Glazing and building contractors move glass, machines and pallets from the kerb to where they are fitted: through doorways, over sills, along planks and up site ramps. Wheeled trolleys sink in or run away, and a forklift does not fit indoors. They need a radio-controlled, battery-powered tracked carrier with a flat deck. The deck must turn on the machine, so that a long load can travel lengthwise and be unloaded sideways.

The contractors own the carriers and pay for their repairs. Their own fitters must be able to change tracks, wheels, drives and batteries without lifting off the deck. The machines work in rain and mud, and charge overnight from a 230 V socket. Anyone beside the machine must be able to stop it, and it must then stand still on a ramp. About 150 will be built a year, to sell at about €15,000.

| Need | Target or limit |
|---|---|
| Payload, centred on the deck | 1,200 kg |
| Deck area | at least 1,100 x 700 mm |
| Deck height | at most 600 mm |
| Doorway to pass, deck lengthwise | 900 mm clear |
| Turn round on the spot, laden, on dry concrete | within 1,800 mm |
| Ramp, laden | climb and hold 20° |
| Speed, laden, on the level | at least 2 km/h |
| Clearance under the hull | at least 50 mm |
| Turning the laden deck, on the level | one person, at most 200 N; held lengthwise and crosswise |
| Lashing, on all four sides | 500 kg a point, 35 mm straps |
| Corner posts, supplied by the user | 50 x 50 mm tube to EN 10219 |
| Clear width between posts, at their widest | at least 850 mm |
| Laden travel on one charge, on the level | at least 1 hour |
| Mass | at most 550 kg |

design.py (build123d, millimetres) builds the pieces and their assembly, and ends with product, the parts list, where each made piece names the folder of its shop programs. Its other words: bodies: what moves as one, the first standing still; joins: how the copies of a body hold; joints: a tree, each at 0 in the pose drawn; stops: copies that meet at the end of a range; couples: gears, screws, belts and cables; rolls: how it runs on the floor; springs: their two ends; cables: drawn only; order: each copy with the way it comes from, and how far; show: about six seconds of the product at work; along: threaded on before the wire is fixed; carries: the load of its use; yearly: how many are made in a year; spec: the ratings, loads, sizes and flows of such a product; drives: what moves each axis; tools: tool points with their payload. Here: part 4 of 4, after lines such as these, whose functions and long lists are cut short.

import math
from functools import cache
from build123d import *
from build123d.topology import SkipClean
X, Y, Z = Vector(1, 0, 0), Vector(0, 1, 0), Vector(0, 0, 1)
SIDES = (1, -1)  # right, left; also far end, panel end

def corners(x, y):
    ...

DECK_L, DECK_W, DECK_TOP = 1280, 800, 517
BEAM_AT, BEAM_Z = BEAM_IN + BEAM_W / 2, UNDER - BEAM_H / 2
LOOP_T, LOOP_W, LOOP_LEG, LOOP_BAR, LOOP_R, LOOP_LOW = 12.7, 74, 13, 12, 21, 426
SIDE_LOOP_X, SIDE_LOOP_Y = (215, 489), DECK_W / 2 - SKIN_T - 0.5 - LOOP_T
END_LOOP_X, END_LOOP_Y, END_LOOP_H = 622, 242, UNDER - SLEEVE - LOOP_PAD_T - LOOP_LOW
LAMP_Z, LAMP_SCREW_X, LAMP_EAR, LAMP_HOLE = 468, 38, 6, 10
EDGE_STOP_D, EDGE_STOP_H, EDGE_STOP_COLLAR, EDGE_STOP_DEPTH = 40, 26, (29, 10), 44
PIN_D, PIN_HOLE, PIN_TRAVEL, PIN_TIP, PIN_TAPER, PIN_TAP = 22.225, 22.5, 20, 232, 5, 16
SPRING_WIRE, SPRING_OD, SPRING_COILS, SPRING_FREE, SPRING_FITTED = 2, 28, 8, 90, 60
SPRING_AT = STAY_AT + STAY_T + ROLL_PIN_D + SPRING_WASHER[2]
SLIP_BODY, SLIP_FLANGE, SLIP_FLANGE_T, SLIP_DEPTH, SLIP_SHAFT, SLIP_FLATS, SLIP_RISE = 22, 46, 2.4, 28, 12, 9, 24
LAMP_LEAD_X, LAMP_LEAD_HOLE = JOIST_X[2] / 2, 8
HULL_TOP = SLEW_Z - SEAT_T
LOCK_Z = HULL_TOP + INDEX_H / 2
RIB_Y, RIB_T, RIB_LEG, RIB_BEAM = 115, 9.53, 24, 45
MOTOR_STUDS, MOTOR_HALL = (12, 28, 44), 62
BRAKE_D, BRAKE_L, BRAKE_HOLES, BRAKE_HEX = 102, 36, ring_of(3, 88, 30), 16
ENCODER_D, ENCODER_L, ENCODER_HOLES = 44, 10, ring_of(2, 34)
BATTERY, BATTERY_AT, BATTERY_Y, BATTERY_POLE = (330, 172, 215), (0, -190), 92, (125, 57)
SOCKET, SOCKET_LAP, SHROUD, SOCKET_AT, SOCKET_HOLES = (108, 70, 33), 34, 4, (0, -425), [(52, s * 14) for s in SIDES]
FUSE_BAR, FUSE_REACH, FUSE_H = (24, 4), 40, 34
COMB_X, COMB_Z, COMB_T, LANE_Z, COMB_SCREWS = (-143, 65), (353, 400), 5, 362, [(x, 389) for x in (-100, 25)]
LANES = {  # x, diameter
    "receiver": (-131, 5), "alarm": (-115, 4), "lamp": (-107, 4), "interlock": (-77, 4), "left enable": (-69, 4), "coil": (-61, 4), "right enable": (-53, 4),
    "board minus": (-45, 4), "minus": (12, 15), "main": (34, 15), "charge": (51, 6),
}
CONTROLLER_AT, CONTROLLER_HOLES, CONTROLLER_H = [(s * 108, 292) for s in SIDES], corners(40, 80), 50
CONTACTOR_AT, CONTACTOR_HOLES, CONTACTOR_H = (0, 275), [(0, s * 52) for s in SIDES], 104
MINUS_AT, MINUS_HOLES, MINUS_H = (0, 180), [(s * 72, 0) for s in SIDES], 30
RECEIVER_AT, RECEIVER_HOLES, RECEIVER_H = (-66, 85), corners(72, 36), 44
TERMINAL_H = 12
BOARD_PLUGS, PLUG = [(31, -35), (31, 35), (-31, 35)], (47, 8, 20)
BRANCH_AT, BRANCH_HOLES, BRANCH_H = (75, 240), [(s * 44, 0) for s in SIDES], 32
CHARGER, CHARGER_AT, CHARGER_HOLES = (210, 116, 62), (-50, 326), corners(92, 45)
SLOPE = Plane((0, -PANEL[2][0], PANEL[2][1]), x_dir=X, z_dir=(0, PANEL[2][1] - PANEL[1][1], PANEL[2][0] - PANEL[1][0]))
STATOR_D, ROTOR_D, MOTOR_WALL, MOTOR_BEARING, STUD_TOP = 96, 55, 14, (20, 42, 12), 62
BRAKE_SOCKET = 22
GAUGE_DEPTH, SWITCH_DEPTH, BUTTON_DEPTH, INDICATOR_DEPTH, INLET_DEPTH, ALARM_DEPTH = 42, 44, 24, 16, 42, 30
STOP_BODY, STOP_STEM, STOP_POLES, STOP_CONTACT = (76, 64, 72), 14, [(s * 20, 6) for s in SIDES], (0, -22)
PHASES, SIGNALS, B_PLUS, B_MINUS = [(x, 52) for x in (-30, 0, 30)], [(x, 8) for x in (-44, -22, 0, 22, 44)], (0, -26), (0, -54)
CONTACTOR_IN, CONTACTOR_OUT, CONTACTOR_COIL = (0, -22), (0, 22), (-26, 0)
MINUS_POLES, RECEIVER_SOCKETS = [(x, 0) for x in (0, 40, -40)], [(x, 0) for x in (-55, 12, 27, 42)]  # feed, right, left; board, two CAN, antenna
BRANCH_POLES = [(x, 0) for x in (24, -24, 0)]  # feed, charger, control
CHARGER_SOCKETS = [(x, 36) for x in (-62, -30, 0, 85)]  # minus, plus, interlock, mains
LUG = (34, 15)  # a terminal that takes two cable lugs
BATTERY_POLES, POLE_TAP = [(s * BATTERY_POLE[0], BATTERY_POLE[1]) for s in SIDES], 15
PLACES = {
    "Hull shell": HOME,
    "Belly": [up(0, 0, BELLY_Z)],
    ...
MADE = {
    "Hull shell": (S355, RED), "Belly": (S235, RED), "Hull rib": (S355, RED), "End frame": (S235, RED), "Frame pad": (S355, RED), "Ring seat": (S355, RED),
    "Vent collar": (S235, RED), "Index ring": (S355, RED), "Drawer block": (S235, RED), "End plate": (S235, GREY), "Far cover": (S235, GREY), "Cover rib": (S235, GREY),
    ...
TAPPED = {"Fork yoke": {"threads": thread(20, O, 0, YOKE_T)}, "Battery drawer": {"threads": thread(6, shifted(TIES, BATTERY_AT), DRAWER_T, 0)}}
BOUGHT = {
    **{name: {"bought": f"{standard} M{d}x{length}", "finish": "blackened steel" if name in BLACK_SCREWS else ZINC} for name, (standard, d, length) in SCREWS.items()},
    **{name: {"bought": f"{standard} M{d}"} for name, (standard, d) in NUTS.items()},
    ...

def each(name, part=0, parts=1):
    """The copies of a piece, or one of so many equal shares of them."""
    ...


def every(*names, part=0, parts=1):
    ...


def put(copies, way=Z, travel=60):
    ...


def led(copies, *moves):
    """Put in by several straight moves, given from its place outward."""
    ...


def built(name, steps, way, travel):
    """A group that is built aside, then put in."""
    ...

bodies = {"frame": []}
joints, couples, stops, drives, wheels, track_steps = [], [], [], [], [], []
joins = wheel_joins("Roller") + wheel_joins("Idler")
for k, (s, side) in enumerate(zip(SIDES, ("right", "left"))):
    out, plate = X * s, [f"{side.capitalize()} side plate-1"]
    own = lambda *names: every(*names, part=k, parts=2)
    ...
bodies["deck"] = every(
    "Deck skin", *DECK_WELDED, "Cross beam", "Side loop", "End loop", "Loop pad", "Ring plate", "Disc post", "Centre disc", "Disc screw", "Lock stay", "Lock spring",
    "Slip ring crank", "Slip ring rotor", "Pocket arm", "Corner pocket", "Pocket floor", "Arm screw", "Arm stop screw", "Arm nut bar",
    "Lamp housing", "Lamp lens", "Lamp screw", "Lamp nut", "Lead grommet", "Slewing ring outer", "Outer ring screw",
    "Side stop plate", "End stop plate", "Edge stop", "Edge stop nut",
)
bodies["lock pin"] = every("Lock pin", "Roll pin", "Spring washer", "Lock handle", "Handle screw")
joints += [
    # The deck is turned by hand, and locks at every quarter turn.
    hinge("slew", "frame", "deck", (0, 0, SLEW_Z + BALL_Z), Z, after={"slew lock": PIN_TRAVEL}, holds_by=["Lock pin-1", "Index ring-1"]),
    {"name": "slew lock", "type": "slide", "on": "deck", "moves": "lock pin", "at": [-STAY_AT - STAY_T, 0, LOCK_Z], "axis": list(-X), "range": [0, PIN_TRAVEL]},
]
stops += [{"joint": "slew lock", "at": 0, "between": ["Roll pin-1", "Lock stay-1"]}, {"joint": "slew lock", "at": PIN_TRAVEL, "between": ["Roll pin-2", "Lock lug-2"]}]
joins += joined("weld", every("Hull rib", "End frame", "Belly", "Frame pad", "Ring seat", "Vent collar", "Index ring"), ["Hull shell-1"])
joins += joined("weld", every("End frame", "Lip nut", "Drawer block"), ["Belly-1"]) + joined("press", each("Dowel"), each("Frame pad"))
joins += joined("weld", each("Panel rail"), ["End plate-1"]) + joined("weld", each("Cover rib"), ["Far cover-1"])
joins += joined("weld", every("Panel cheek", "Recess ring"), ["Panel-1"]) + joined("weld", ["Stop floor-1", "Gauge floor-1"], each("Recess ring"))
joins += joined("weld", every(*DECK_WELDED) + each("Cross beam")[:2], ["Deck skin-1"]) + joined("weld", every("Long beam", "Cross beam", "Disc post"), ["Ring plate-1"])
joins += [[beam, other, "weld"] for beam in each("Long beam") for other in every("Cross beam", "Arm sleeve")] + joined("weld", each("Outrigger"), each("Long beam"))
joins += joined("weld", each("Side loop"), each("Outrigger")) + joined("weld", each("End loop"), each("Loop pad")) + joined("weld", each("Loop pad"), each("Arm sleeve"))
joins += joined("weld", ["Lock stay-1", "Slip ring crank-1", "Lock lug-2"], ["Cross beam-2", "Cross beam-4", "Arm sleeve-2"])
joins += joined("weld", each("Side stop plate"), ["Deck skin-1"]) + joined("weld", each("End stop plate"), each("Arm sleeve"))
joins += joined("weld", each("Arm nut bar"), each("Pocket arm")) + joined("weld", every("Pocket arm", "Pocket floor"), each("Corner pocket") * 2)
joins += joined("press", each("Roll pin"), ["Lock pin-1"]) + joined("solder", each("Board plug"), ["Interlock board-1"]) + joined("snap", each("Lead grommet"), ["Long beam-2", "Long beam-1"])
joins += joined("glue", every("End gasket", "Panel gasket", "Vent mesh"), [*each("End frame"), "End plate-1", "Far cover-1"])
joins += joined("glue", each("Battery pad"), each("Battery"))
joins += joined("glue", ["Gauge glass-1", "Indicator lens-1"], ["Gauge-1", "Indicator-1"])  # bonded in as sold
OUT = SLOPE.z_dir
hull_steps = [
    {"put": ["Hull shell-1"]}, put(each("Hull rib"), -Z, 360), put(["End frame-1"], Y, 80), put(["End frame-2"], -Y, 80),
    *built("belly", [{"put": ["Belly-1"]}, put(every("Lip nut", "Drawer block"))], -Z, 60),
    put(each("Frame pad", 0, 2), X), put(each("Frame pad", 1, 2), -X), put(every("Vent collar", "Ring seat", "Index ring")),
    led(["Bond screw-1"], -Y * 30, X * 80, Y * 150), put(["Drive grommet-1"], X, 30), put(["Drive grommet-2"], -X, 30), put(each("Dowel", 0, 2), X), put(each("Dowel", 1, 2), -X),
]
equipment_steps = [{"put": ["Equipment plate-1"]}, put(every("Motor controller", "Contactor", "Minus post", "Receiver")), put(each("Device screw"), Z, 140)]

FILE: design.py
# Everything that is wired to the hull goes in, and its leads are laid, while both ends are open and the batteries are out.
inside_steps = [
    led(every("Drawer runner", "Plate foot"), Z * 25, -Y * 1050), put(each("Runner screw"), -Z, 30),
    *built("equipment", equipment_steps, Y, 560), put(each("Plate screw"), -Z, 55),
    *(led(each(name), -Y * 30, -Z * 70, -Y * 800) for name in ("Cable comb", "Comb screw")),
    put(every("Slip ring body", "Slip ring rotor"), Z, 100), put(each("Slip ring screw"), Z, 100),
]
drawer_steps = [
    {"put": ["Battery drawer-1"]}, put(every("Pan riser", "Socket riser")), put(["Battery pan-1"]), put(each("Clamp rod")), put(every("Battery socket", "Battery plug")), put(each("Socket screw")),
    *(step for k in range(2) for step in built(f"block {k + 1}", [{"put": each("Battery", k, 2)}, put(each("Battery pad", k, 2), -Z)], Z, 250)),
    put(["Battery clamp-1"]), put(each("Clamp nut")), put(["Main fuse-1"]), put(["Pole screw-1"]),
]
far_cover_steps = [
    {"put": ["Far cover-1"]}, put(each("Cover rib"), -Y), put(every("Mains inlet", "Antenna", "Motion alarm", "Earth screw"), Y),
    put(["Inlet nut-1", "Button nut-2", "Switch nut-3", "Earth nut-1"], -Y, 100), put(["Vent mesh-1"], -Y), put(["Charger-1"], -Y, 100), put(each("Charger screw"), Y),
]
end_plate_steps = [
    {"put": ["End plate-1"]}, put(each("Panel rail"), -Y), put(["Panel gasket-1"], -Y), put(each("Standoff"), -Y),
    *built("board", [{"put": ["Interlock board-1"]}, put(each("Board plug"), -Y)], -Y, 60), put(each("Board screw"), -Y),
    put(["Branch fuses-1"], -Y), put(each("Branch screw"), -Y), put(each("Branch nut"), Y),
]
panel_steps = [
    {"put": ["Panel-1"]}, put(each("Recess ring"), -OUT, 100), put(["Stop floor-1", "Gauge floor-1"], -OUT, 100), put(["Panel cheek-1"], X), put(["Panel cheek-2"], -X),
    put(every("Gauge", "Gauge glass"), OUT, 80), put(every("Selector", "Selector knob"), OUT), put(every("Reset button", "Reset cap"), OUT),
    put(["Gauge nut-1", "Switch nut-1", "Button nut-1"], -OUT, 100), put(every("Indicator", "Indicator lens"), OUT), put(each("Indicator screw"), OUT),
    put(each("Indicator nut"), -OUT, 100), put(every("Key switch", "Key cylinder"), -Y), put(["Switch nut-2"], Y, 80),
    *built("stop switch", [{"put": ["Stop switch-1"]}, put(["Stop gasket-1"], OUT)], -OUT, 80), put(each("Stop screw"), OUT), put(["Stop knob-1"], OUT),
]

deck_frame_steps = [
    {"put": ["Ring plate-1"]}, put(each("Disc post")), put(each("Long beam")), put(each("Cross beam")), put(["Lock stay-1", "Slip ring crank-1"], -Z, 100),
    put(each("Outrigger")), put(each("Side loop"), -Z, 100), put(each("Arm sleeve")), put(every("Loop pad", "End stop plate"), -Z), put(each("End loop"), -Z),
]
pocket_steps = []
for k, (_, e) in enumerate(corners(1, 1)):
    arm, bar, pocket, floor = (each(name, k, 4) for name in ("Pocket arm", "Arm nut bar", "Corner pocket", "Pocket floor"))
    pocket_steps += built(f"pocket {k + 1}", [{"put": arm}, put(bar, Y * e, 200), put(pocket, Y * e), put(floor, -Z)], Y * e, 380)
deck_steps = [
    *deck_frame_steps, put(["Deck skin-1"], Z, 100), put(every("Lock lug", "Side stop plate"), -Z, 100), *pocket_steps, put(each("Arm screw"), Z, 80), put(each("Arm stop screw"), -Z),
    put(every("Lamp housing", "Lamp lens"), -Y), put(each("Lamp screw"), -Y), put(each("Lamp nut"), Y, 30), put(["Lead grommet-1", "Lead grommet-3"], Y, 30), put(["Lead grommet-2", "Lead grommet-4"], -Y, 30),
    *(step for k, way in enumerate((Y, -Y, X, -X)) for step in (put(each("Edge stop", k, 4), way), put(each("Edge stop nut", k, 4), -way, 80))),
]
lock_steps = [
    put(["Lock spring-1"], -Y, 440), put(["Spring washer-1"], -Y, 440), put(["Lock pin-1"], -X, 440), put(each("Roll pin"), Y, 40), put(["Lock handle-1"], -X), put(["Handle screw-1"], -X),
]
order = [
    *hull_steps, *inside_steps, *track_steps, *built("drawer", drawer_steps, -Y, 1060),
    led(["Drawer screw-1"], Z * 40, -Y * 200), led(["Drawer screw-2"], Z * 40, Y * 260),
    put(["End gasket-1"], Y, 80), put(each("Gasket stop", 0, 2), Y), *built("far cover", far_cover_steps, Y, 120), put(each("End screw", 0, 2), Y),
    put(["End gasket-2"], -Y, 80), put(each("Gasket stop", 1, 2), -Y), *built("end plate", end_plate_steps, -Y, 120), put(each("End screw", 1, 2), -Y), put(each("Lip screw"), -Z, 30),
    *built("panel", panel_steps, -Y, 160), put(each("Panel screw", 0, 2), X, 20), put(each("Panel screw", 1, 2), -X, 20),
    put(every("Slewing ring inner", "Slewing ring outer"), Z, 100), put(each("Inner ring screw"), Z, 100),
    *built("deck", deck_steps, Z, 120), put(each("Outer ring screw"), Z, 90), *lock_steps, put(["Centre disc-1"]), put(each("Disc screw")),
]
BEND = 3.2  # a cable's bend radius, in diameters


def lead(d, colour, *points, body="frame"):
    """A cable along straight runs between the points, with a bend at each."""
    points = [Vector(p) for p in points]
    ways = [(b - a).normalized() for a, b in zip(points, points[1:])]
    through = [(points[0], ways[0])]
    for corner, before, after in zip(points[1:], ways, ways[1:]):
        back = BEND * d * math.tan(math.radians(before.get_angle(after)) / 2)
        through += [(corner - before * back, before), (corner + after * back, after)]
    through.append((points[-1], ways[-1]))
    return {"d": d, "finish": f"{colour} rubber", "through": [[body, [round(v, 2) for v in p], [round(v, 4) for v in way]] for p, way in through]}


def point(name, k, x, y, z):
    """A point of a copy, in the product."""
    return (PLACES[name][k] * Pos(x, y, z)).position


def level(p, z):
    return Vector(p.X, p.Y, z)


def combed(lane):
    """A cable's straight run through its keyholes, from the panel end."""
    x, d = LANES[lane]
    return [(x, s * (RIB_Y + 15 + BEND * d), LANE_Z) for s in SIDES[::-1]]


def loop(x, ys, z_in, low, z_out):
    """Slack that hangs down between two stations along the hull."""
    return [(x, ys[0], z_in), (x, ys[0], low), (x, ys[1], low), (x, ys[1], z_out)]


def arch(d, colour, a, b, z):
    """Up from one terminal, along at height z, and down to the other."""
    return lead(d, colour, a, level(a, z), level(b, z), b)


def from_board(lane, colour, *onward):
    """From the board's plug through the end plate's window, round a loop and into its lane."""
    x, d = LANES[lane]
    a = Vector(x, supply.Y, supply.Z)
    turn, z = a - Y * (BEND * d + 0.5), a.Z + 2 * BEND * d + 0.5
    return lead(d, colour, a, turn, level(turn, z), *loop(x, BOARD_LOOP, z, LOOP_Z, LANE_Z), *onward)


def from_panel(way, x, *start):
    """From a fitting's back, round a loop in the hull, back through the window and down to the board."""
    b = point("Board plug", 0, 8 * way - 20, 0, PLUG[2])
    front = b - Y * 20
    return lead(4, "grey", *start, *loop(x, PANEL_LOOP, start[-1].Z, LOOP_Z, WINDOW_LEAD_Z), (x, front.Y, WINDOW_LEAD_Z), front, b)


def dropped(b, z=LANE_Z):
    return [level(b, z), b]


def backed(name, depth, at=(0, 0), run=18):
    a = point(name, 0, *at, -depth)
    return [a, a - OUT * run]


def top(name, k, at, height, lug=0):
    return point(name, k, at[0] + 9 * lug, at[1], height + TERMINAL_H)


pole = lambda k, n, way: point("Battery", k, *BATTERY_POLES[n], BATTERY[2] + TERMINAL_H - 4) + Y * (way * LUG[1] / 2)  # the lugs lie flat
socket = lambda s, e: point("Battery socket", 0, s * (SOCKET[0] - SOCKET_LAP / 2), e * SOCKET[1] / 4, SOCKET[2] - 13)
controller = lambda k, at, lug=0: top("Motor controller", k, at, CONTROLLER_H, lug)
contactor = lambda at, lug=0: top("Contactor", 0, at, CONTACTOR_H, lug)
minus = lambda k, lug=0: top("Minus post", 0, MINUS_POLES[k], MINUS_H, lug)
branch = lambda k, out: point("Branch fuses", 0, BRANCH_POLES[k][0], 5.5, BRANCH_H + out)
receiver = lambda k: top("Receiver", 0, RECEIVER_SOCKETS[k], RECEIVER_H)
charger = lambda k: point("Charger", 0, *CHARGER_SOCKETS[k], -CHARGER[2] - 8)
stud = lambda k, v=0, out=TERMINAL_H: point("Stop switch", 0, STOP_POLES[k][0], STOP_POLES[k][1] + v, -STOP_BODY[2] - out)
inlet = lambda v: point("Mains inlet", 0, 0, v, -INLET_DEPTH)
lane_x = lambda name: LANES[name][0]
edge_stop = lambda k, x=0, y=0: point("Edge stop", k, x, y, -EDGE_STOP_DEPTH)
earth = lambda v: point("Earth screw", 0, 0, v, -12)
antenna, slip = point("Antenna", 0, 0, 0, -BUTTON_DEPTH), point("Slip ring body", 0, 0, 0, -SLIP_DEPTH)
alarm, bond, key = point("Motion alarm", 0, 0, 0, -ALARM_DEPTH), point("Bond screw", 0, 0, 0, 2.75), point("Key switch", 0, 0, 0, -SWITCH_DEPTH)
fuse, supply = point("Main fuse", 0, 0, 10 - FUSE_REACH, FUSE_H - 4), point("Board plug", 1, 20, 0, PLUG[2])
switch_in, switch_out = ([stud(k, -6.5, 9), stud(k, -6.5, 9) - SLOPE.y_dir * 40] for k in (1, 0))
WINDOW_LEAD_Z, FUSE_LEAD_Z, PLUG_LEAD_Z, MAIN_LEAD_Z, RISE_X = 298, 293, 232, 173, 146
BOARD_LOOP, PANEL_LOOP, FUSE_LOOP, FAR_LOOP, LOOP_Z = (-528, -488), (-505, -533), (-530, -462), (150, 192), 170

# Rails
#   24 V traction, 190 A rated, 400 A peak: two 12 V blocks in series, 250 A fuse on the plus pole, battery connector, 400 A stop switch, 400 A contactor; 70 mm2.
#     From contactor and minus post each controller has its own pair of 50 mm2. After ten seconds each limits its battery current to 110 A.
#   24 V control, 2 A: from the stop switch's feed stud through a 7.5 A branch fuse to the interlock board; through the key switch; back to the minus post.
#   12 V, 1 A: converter on the board; receiver, lamp and motion alarm.
#   230 V, 2 A: inlet to charger, earthed at a stud on the far cover and bonded from there to a screw of its own in the hull.
#   24 V charge, 15 A: charger to battery on 4 mm2, through a 20 A branch fuse and the main fuse.
# Each motor: three phases of 25 mm2 from its controller (95 A rated, 200 A peak), which also reads Hall sensors and encoder and feeds the brake.
# Stop chain: key switch, the stop switch's auxiliary contact, the four edge stops in series through the slip ring, the charger's interlock, the receiver's stop relay, a relay latched by the reset button.
#   It feeds the contactor's coil, the ready indicator and both controllers' enable inputs; when it opens, the drives are cut and the brakes close.
# The receiver commands the controllers by CAN, and sounds the motion alarm through a transistor on the board.
# The selector switches the lamp, which is fed through the slip ring; its lead is tied to the crank and the middle beam.
# Cable lugs, their insulating boots, the ties and the skirt's yellow arrows are left undrawn
cables = [
    lead(15, "black", pole(1, 0, 1), pole(1, 0, 1) + Y * 40, (-RISE_X, BATTERY_AT[1], pole(1, 0, 1).Z), pole(0, 1, -1) - Y * 40, pole(0, 1, -1)),
    lead(15, "red", fuse, fuse - Y * 30, (RISE_X, socket(1, -1).Y, fuse.Z), (RISE_X, socket(1, -1).Y, socket(1, -1).Z), socket(1, -1)),
    lead(15, "black", pole(0, 0, -1), pole(0, 0, -1) - Y * 40, (RISE_X + 12, -220, 341), (RISE_X + 12, socket(1, 1).Y, 344), (RISE_X + 12, socket(1, 1).Y, socket(1, 1).Z), socket(1, 1)),
    lead(15, "red", socket(-1, -1), socket(-1, -1) - X * 52, level(socket(-1, -1) - X * 52, PLUG_LEAD_Z), level(switch_in[1], PLUG_LEAD_Z), *switch_in[::-1]),
    lead(15, "red", *switch_out, level(switch_out[1], MAIN_LEAD_Z), (lane_x("main"), -422, MAIN_LEAD_Z), (lane_x("main"), -422, LANE_Z), *combed("main"), *dropped(contactor(CONTACTOR_IN, 1))),
    lead(15, "black", socket(-1, 1), socket(-1, 1) - X * 52, level(socket(-1, 1) - X * 52, 260), (lane_x("minus"), -400, 260), (lane_x("minus"), -400, LANE_Z), *dropped(minus(0) + X * lane_x("minus"))),
    lead(6, "red", stud(1, 4), stud(1, 4) - OUT * 36, (99, FUSE_LOOP[1], 250), (99, FUSE_LOOP[1], 205), (99, FUSE_LOOP[0], 205), (99, FUSE_LOOP[0], FUSE_LEAD_Z), *dropped(branch(0, 5), FUSE_LEAD_Z)),
    lead(4, "red", supply, supply - Y * 14, *dropped(branch(2, 10), supply.Z)),
    lead(
        6, "red", *dropped(branch(1, 3), FUSE_LEAD_Z)[::-1], *loop(lane_x("charge"), FUSE_LOOP, FUSE_LEAD_Z, 195, LANE_Z), *loop(lane_x("charge"), FAR_LOOP, LANE_Z, 275, LANE_Z),
        (lane_x("charge"), 300, LANE_Z), charger(1) - Y * 60, charger(1),
    ),
    lead(6, "black", charger(0), *dropped(controller(0, B_MINUS, 1))),
    lead(7, "black", inlet(4), inlet(4) - Y * 80, charger(3) - Y * 52, charger(3)),
    lead(3, "green", inlet(-8), inlet(-8) - Y * 25, earth(1.6) - Y * 55, earth(1.6)),
    lead(3, "green", earth(-1.6), earth(-1.6) - Y * 20, (-120, 530, 255), (-150, 450, 330), bond - Y * 100, bond),
    lead(3, "black", antenna, antenna - Y * 30, (-150, 470, 340), (-150, 215, 340), (-150, 215, 262), *dropped(receiver(3), 262)),
    from_board("receiver", "grey", (lane_x("receiver"), 0, LANE_Z), *dropped(receiver(0))),
    from_board("alarm", "grey", *loop(lane_x("alarm"), FAR_LOOP, LANE_Z, 275, alarm.Z), alarm - Y * 120, alarm),
    from_board("lamp", "grey", (lane_x("lamp"), -90, LANE_Z), (-85, -68, 350), level(slip, 350), slip),
    from_board("interlock", "grey", *loop(lane_x("interlock"), FAR_LOOP, LANE_Z, 275, 385), (charger(2).X, 400, 385), charger(2) - Y * 40, charger(2)),
    from_board("coil", "grey", (lane_x("coil"), 225, LANE_Z), *dropped(contactor(CONTACTOR_COIL))),
    from_board("board minus", "black", (lane_x("board minus"), 140, LANE_Z), *dropped(minus(2, -1))),
    from_board("left enable", "grey", (lane_x("left enable"), 225, LANE_Z), *dropped(controller(1, SIGNALS[0]), 325)),
    from_board("right enable", "grey", (lane_x("right enable"), 135, LANE_Z), (lane_x("right enable"), 175, 398), *dropped(controller(0, SIGNALS[-1]), 398)),
    from_panel(0, -31, *backed("Gauge", GAUGE_DEPTH, run=24)),
    from_panel(1, -25, *backed("Selector", SWITCH_DEPTH)),
    from_panel(2, -19, *backed("Indicator", INDICATOR_DEPTH)),
    from_panel(3, -13, *backed("Reset button", BUTTON_DEPTH)),
    from_panel(4, -6, key, key + Y * 13, level(key + Y * 13, WINDOW_LEAD_Z + 6)),
    from_panel(5, 5, *backed("Stop switch", STOP_BODY[2] + TERMINAL_H, STOP_CONTACT, 26)),
    lead(
        4, "black", (0, 0, HULL_TOP + SLIP_RISE), (0, 0, 466), (LAMP_LEAD_X, -60, 466), (LAMP_LEAD_X, -130, BEAM_Z), (LAMP_LEAD_X, -285, BEAM_Z), (0, -360, LAMP_Z), (0, -DECK_W / 2, LAMP_Z),
        body="deck",
    ),
    lead(
        4, "black", (0, 4.5, HULL_TOP + SLIP_RISE), (0, 4.5, 466), (LAMP_LEAD_X, 4.5, 466), (LAMP_LEAD_X, 120, BEAM_Z), (LAMP_LEAD_X, 280, BEAM_Z), (170, 280, 470), (300, 280, 470),
        edge_stop(0, 6) - Y * 33, edge_stop(0, 6), body="deck"
    ),
    lead(4, "black", edge_stop(0, -6), edge_stop(0, -6) - Y * 28, (400, 225, 472), (500, 225, 472), edge_stop(2, 6) - X * 29, edge_stop(2, 6), body="deck"),
    lead(
        4, "black", edge_stop(2, -6), edge_stop(2, -6) - X * 29, (520, 60, 472), (520, -185, 472), (480, -225, 472), (400, -225, 472),
        edge_stop(1) + Y * 28, edge_stop(1), body="deck"
    ),
    lead(4, "black", edge_stop(0, 0, 6), edge_stop(0, 0, 6) - Y * 38, (330, 243, 472), (-480, 243, 472), edge_stop(3) + X * 29, edge_stop(3), body="deck"),
]
for k, s in enumerate(SIDES):
    signal = lambda n: controller(k, SIGNALS[::s][n])
    feed = contactor(CONTACTOR_OUT) + X * (s * LUG[0] / 2) - Z * 5
    cables += [arch(10, "orange", point("Motor housing", k, 0, STUD_TOP, z), controller(k, at), 285) for z, at in zip(MOTOR_STUDS, PHASES[::s])]
    cables += [
        lead(13, "red", feed, *dropped(controller(k, B_PLUS), feed.Z)),
        arch(13, "black", minus(1 + k, -s), controller(k, B_MINUS, -s), 225),
        arch(4, "grey", point("Encoder", k, 0, ENCODER_D / 2 + 6, ENCODER_L / 2), signal(0), 300),
        arch(5, "grey", point("Brake body", k, 0, BRAKE_D / 2 + 6, BRAKE_SOCKET), signal(1), 300),
        arch(5, "grey", point("Motor housing", k, 0, STUD_TOP, MOTOR_HALL), signal(2), 300),
        arch(5, "purple", receiver(2 - k), signal(3), 250),
    ]

PAYLOAD, LASHING = 1200, 500  # kg on the deck, and on one lashing loop
product = {
    "name": "Tracked carrier with slewing deck",
    "yearly": 150,
    "pieces": {**{name: {"folder": name.lower().replace(" ", "_"), "material": material, "finish": finish, **TAPPED.get(name, {})} for name, (material, finish) in MADE.items()}, **BOUGHT},
    "bodies": bodies,
    "joins": joins,
    "joints": joints,
    "stops": stops,
    "couples": couples,
    "drives": drives,
    "rolls": {"along": list(Y), "wheels": wheels, "driven_by": "right drive"},
    "springs": [{"copy": "Lock spring-1", "from": ["deck", [-SPRING_AT - SPRING_FITTED, 0, LOCK_Z]], "to": ["lock pin", [-SPRING_AT, 0, LOCK_Z]]}],
    "tools": [{"on": "Centre disc-1", "at": [0, 0, DECK_TOP], "payload_kg": PAYLOAD}],
    "carries": [{"on": ["Deck skin-1", "Centre disc-1"], "newtons": round(PAYLOAD * 9.81)}],
    "cables": cables,
    "order": order,
    "show": [
        {"move": {"slew lock": PIN_TRAVEL}, "seconds": 0.4},
        {"move": {"slew": 90}, "seconds": 1.4},
        {"move": {"slew lock": 0}, "seconds": 0.4},
        {"move": {"right drive": 360, "left drive": 360}, "seconds": 2},
        {"light": True, "seconds": 0.4},
        {"move": {"right drive": 0, "left drive": 0}, "seconds": 2},
    ],
    "spec": {
        "grams": 400000, "volts": 24, "watts": 4000,
        "loads": [
            {"on": "Centre disc-1", "newtons": round(PAYLOAD * 9.81), "way": list(-Z), "at": [0, 0, DECK_TOP]},
            {"on": "Side loop-2", "newtons": round(LASHING * 9.81), "way": list(Y), "at": [SIDE_LOOP_X[1], SIDE_LOOP_Y, LOOP_LOW + LOOP_BAR / 2]},
            {"on": "End loop-1", "newtons": round(LASHING * 9.81), "way": list(X), "at": [END_LOOP_X, END_LOOP_Y, LOOP_LOW + LOOP_BAR / 2]},
        ],
    },
}
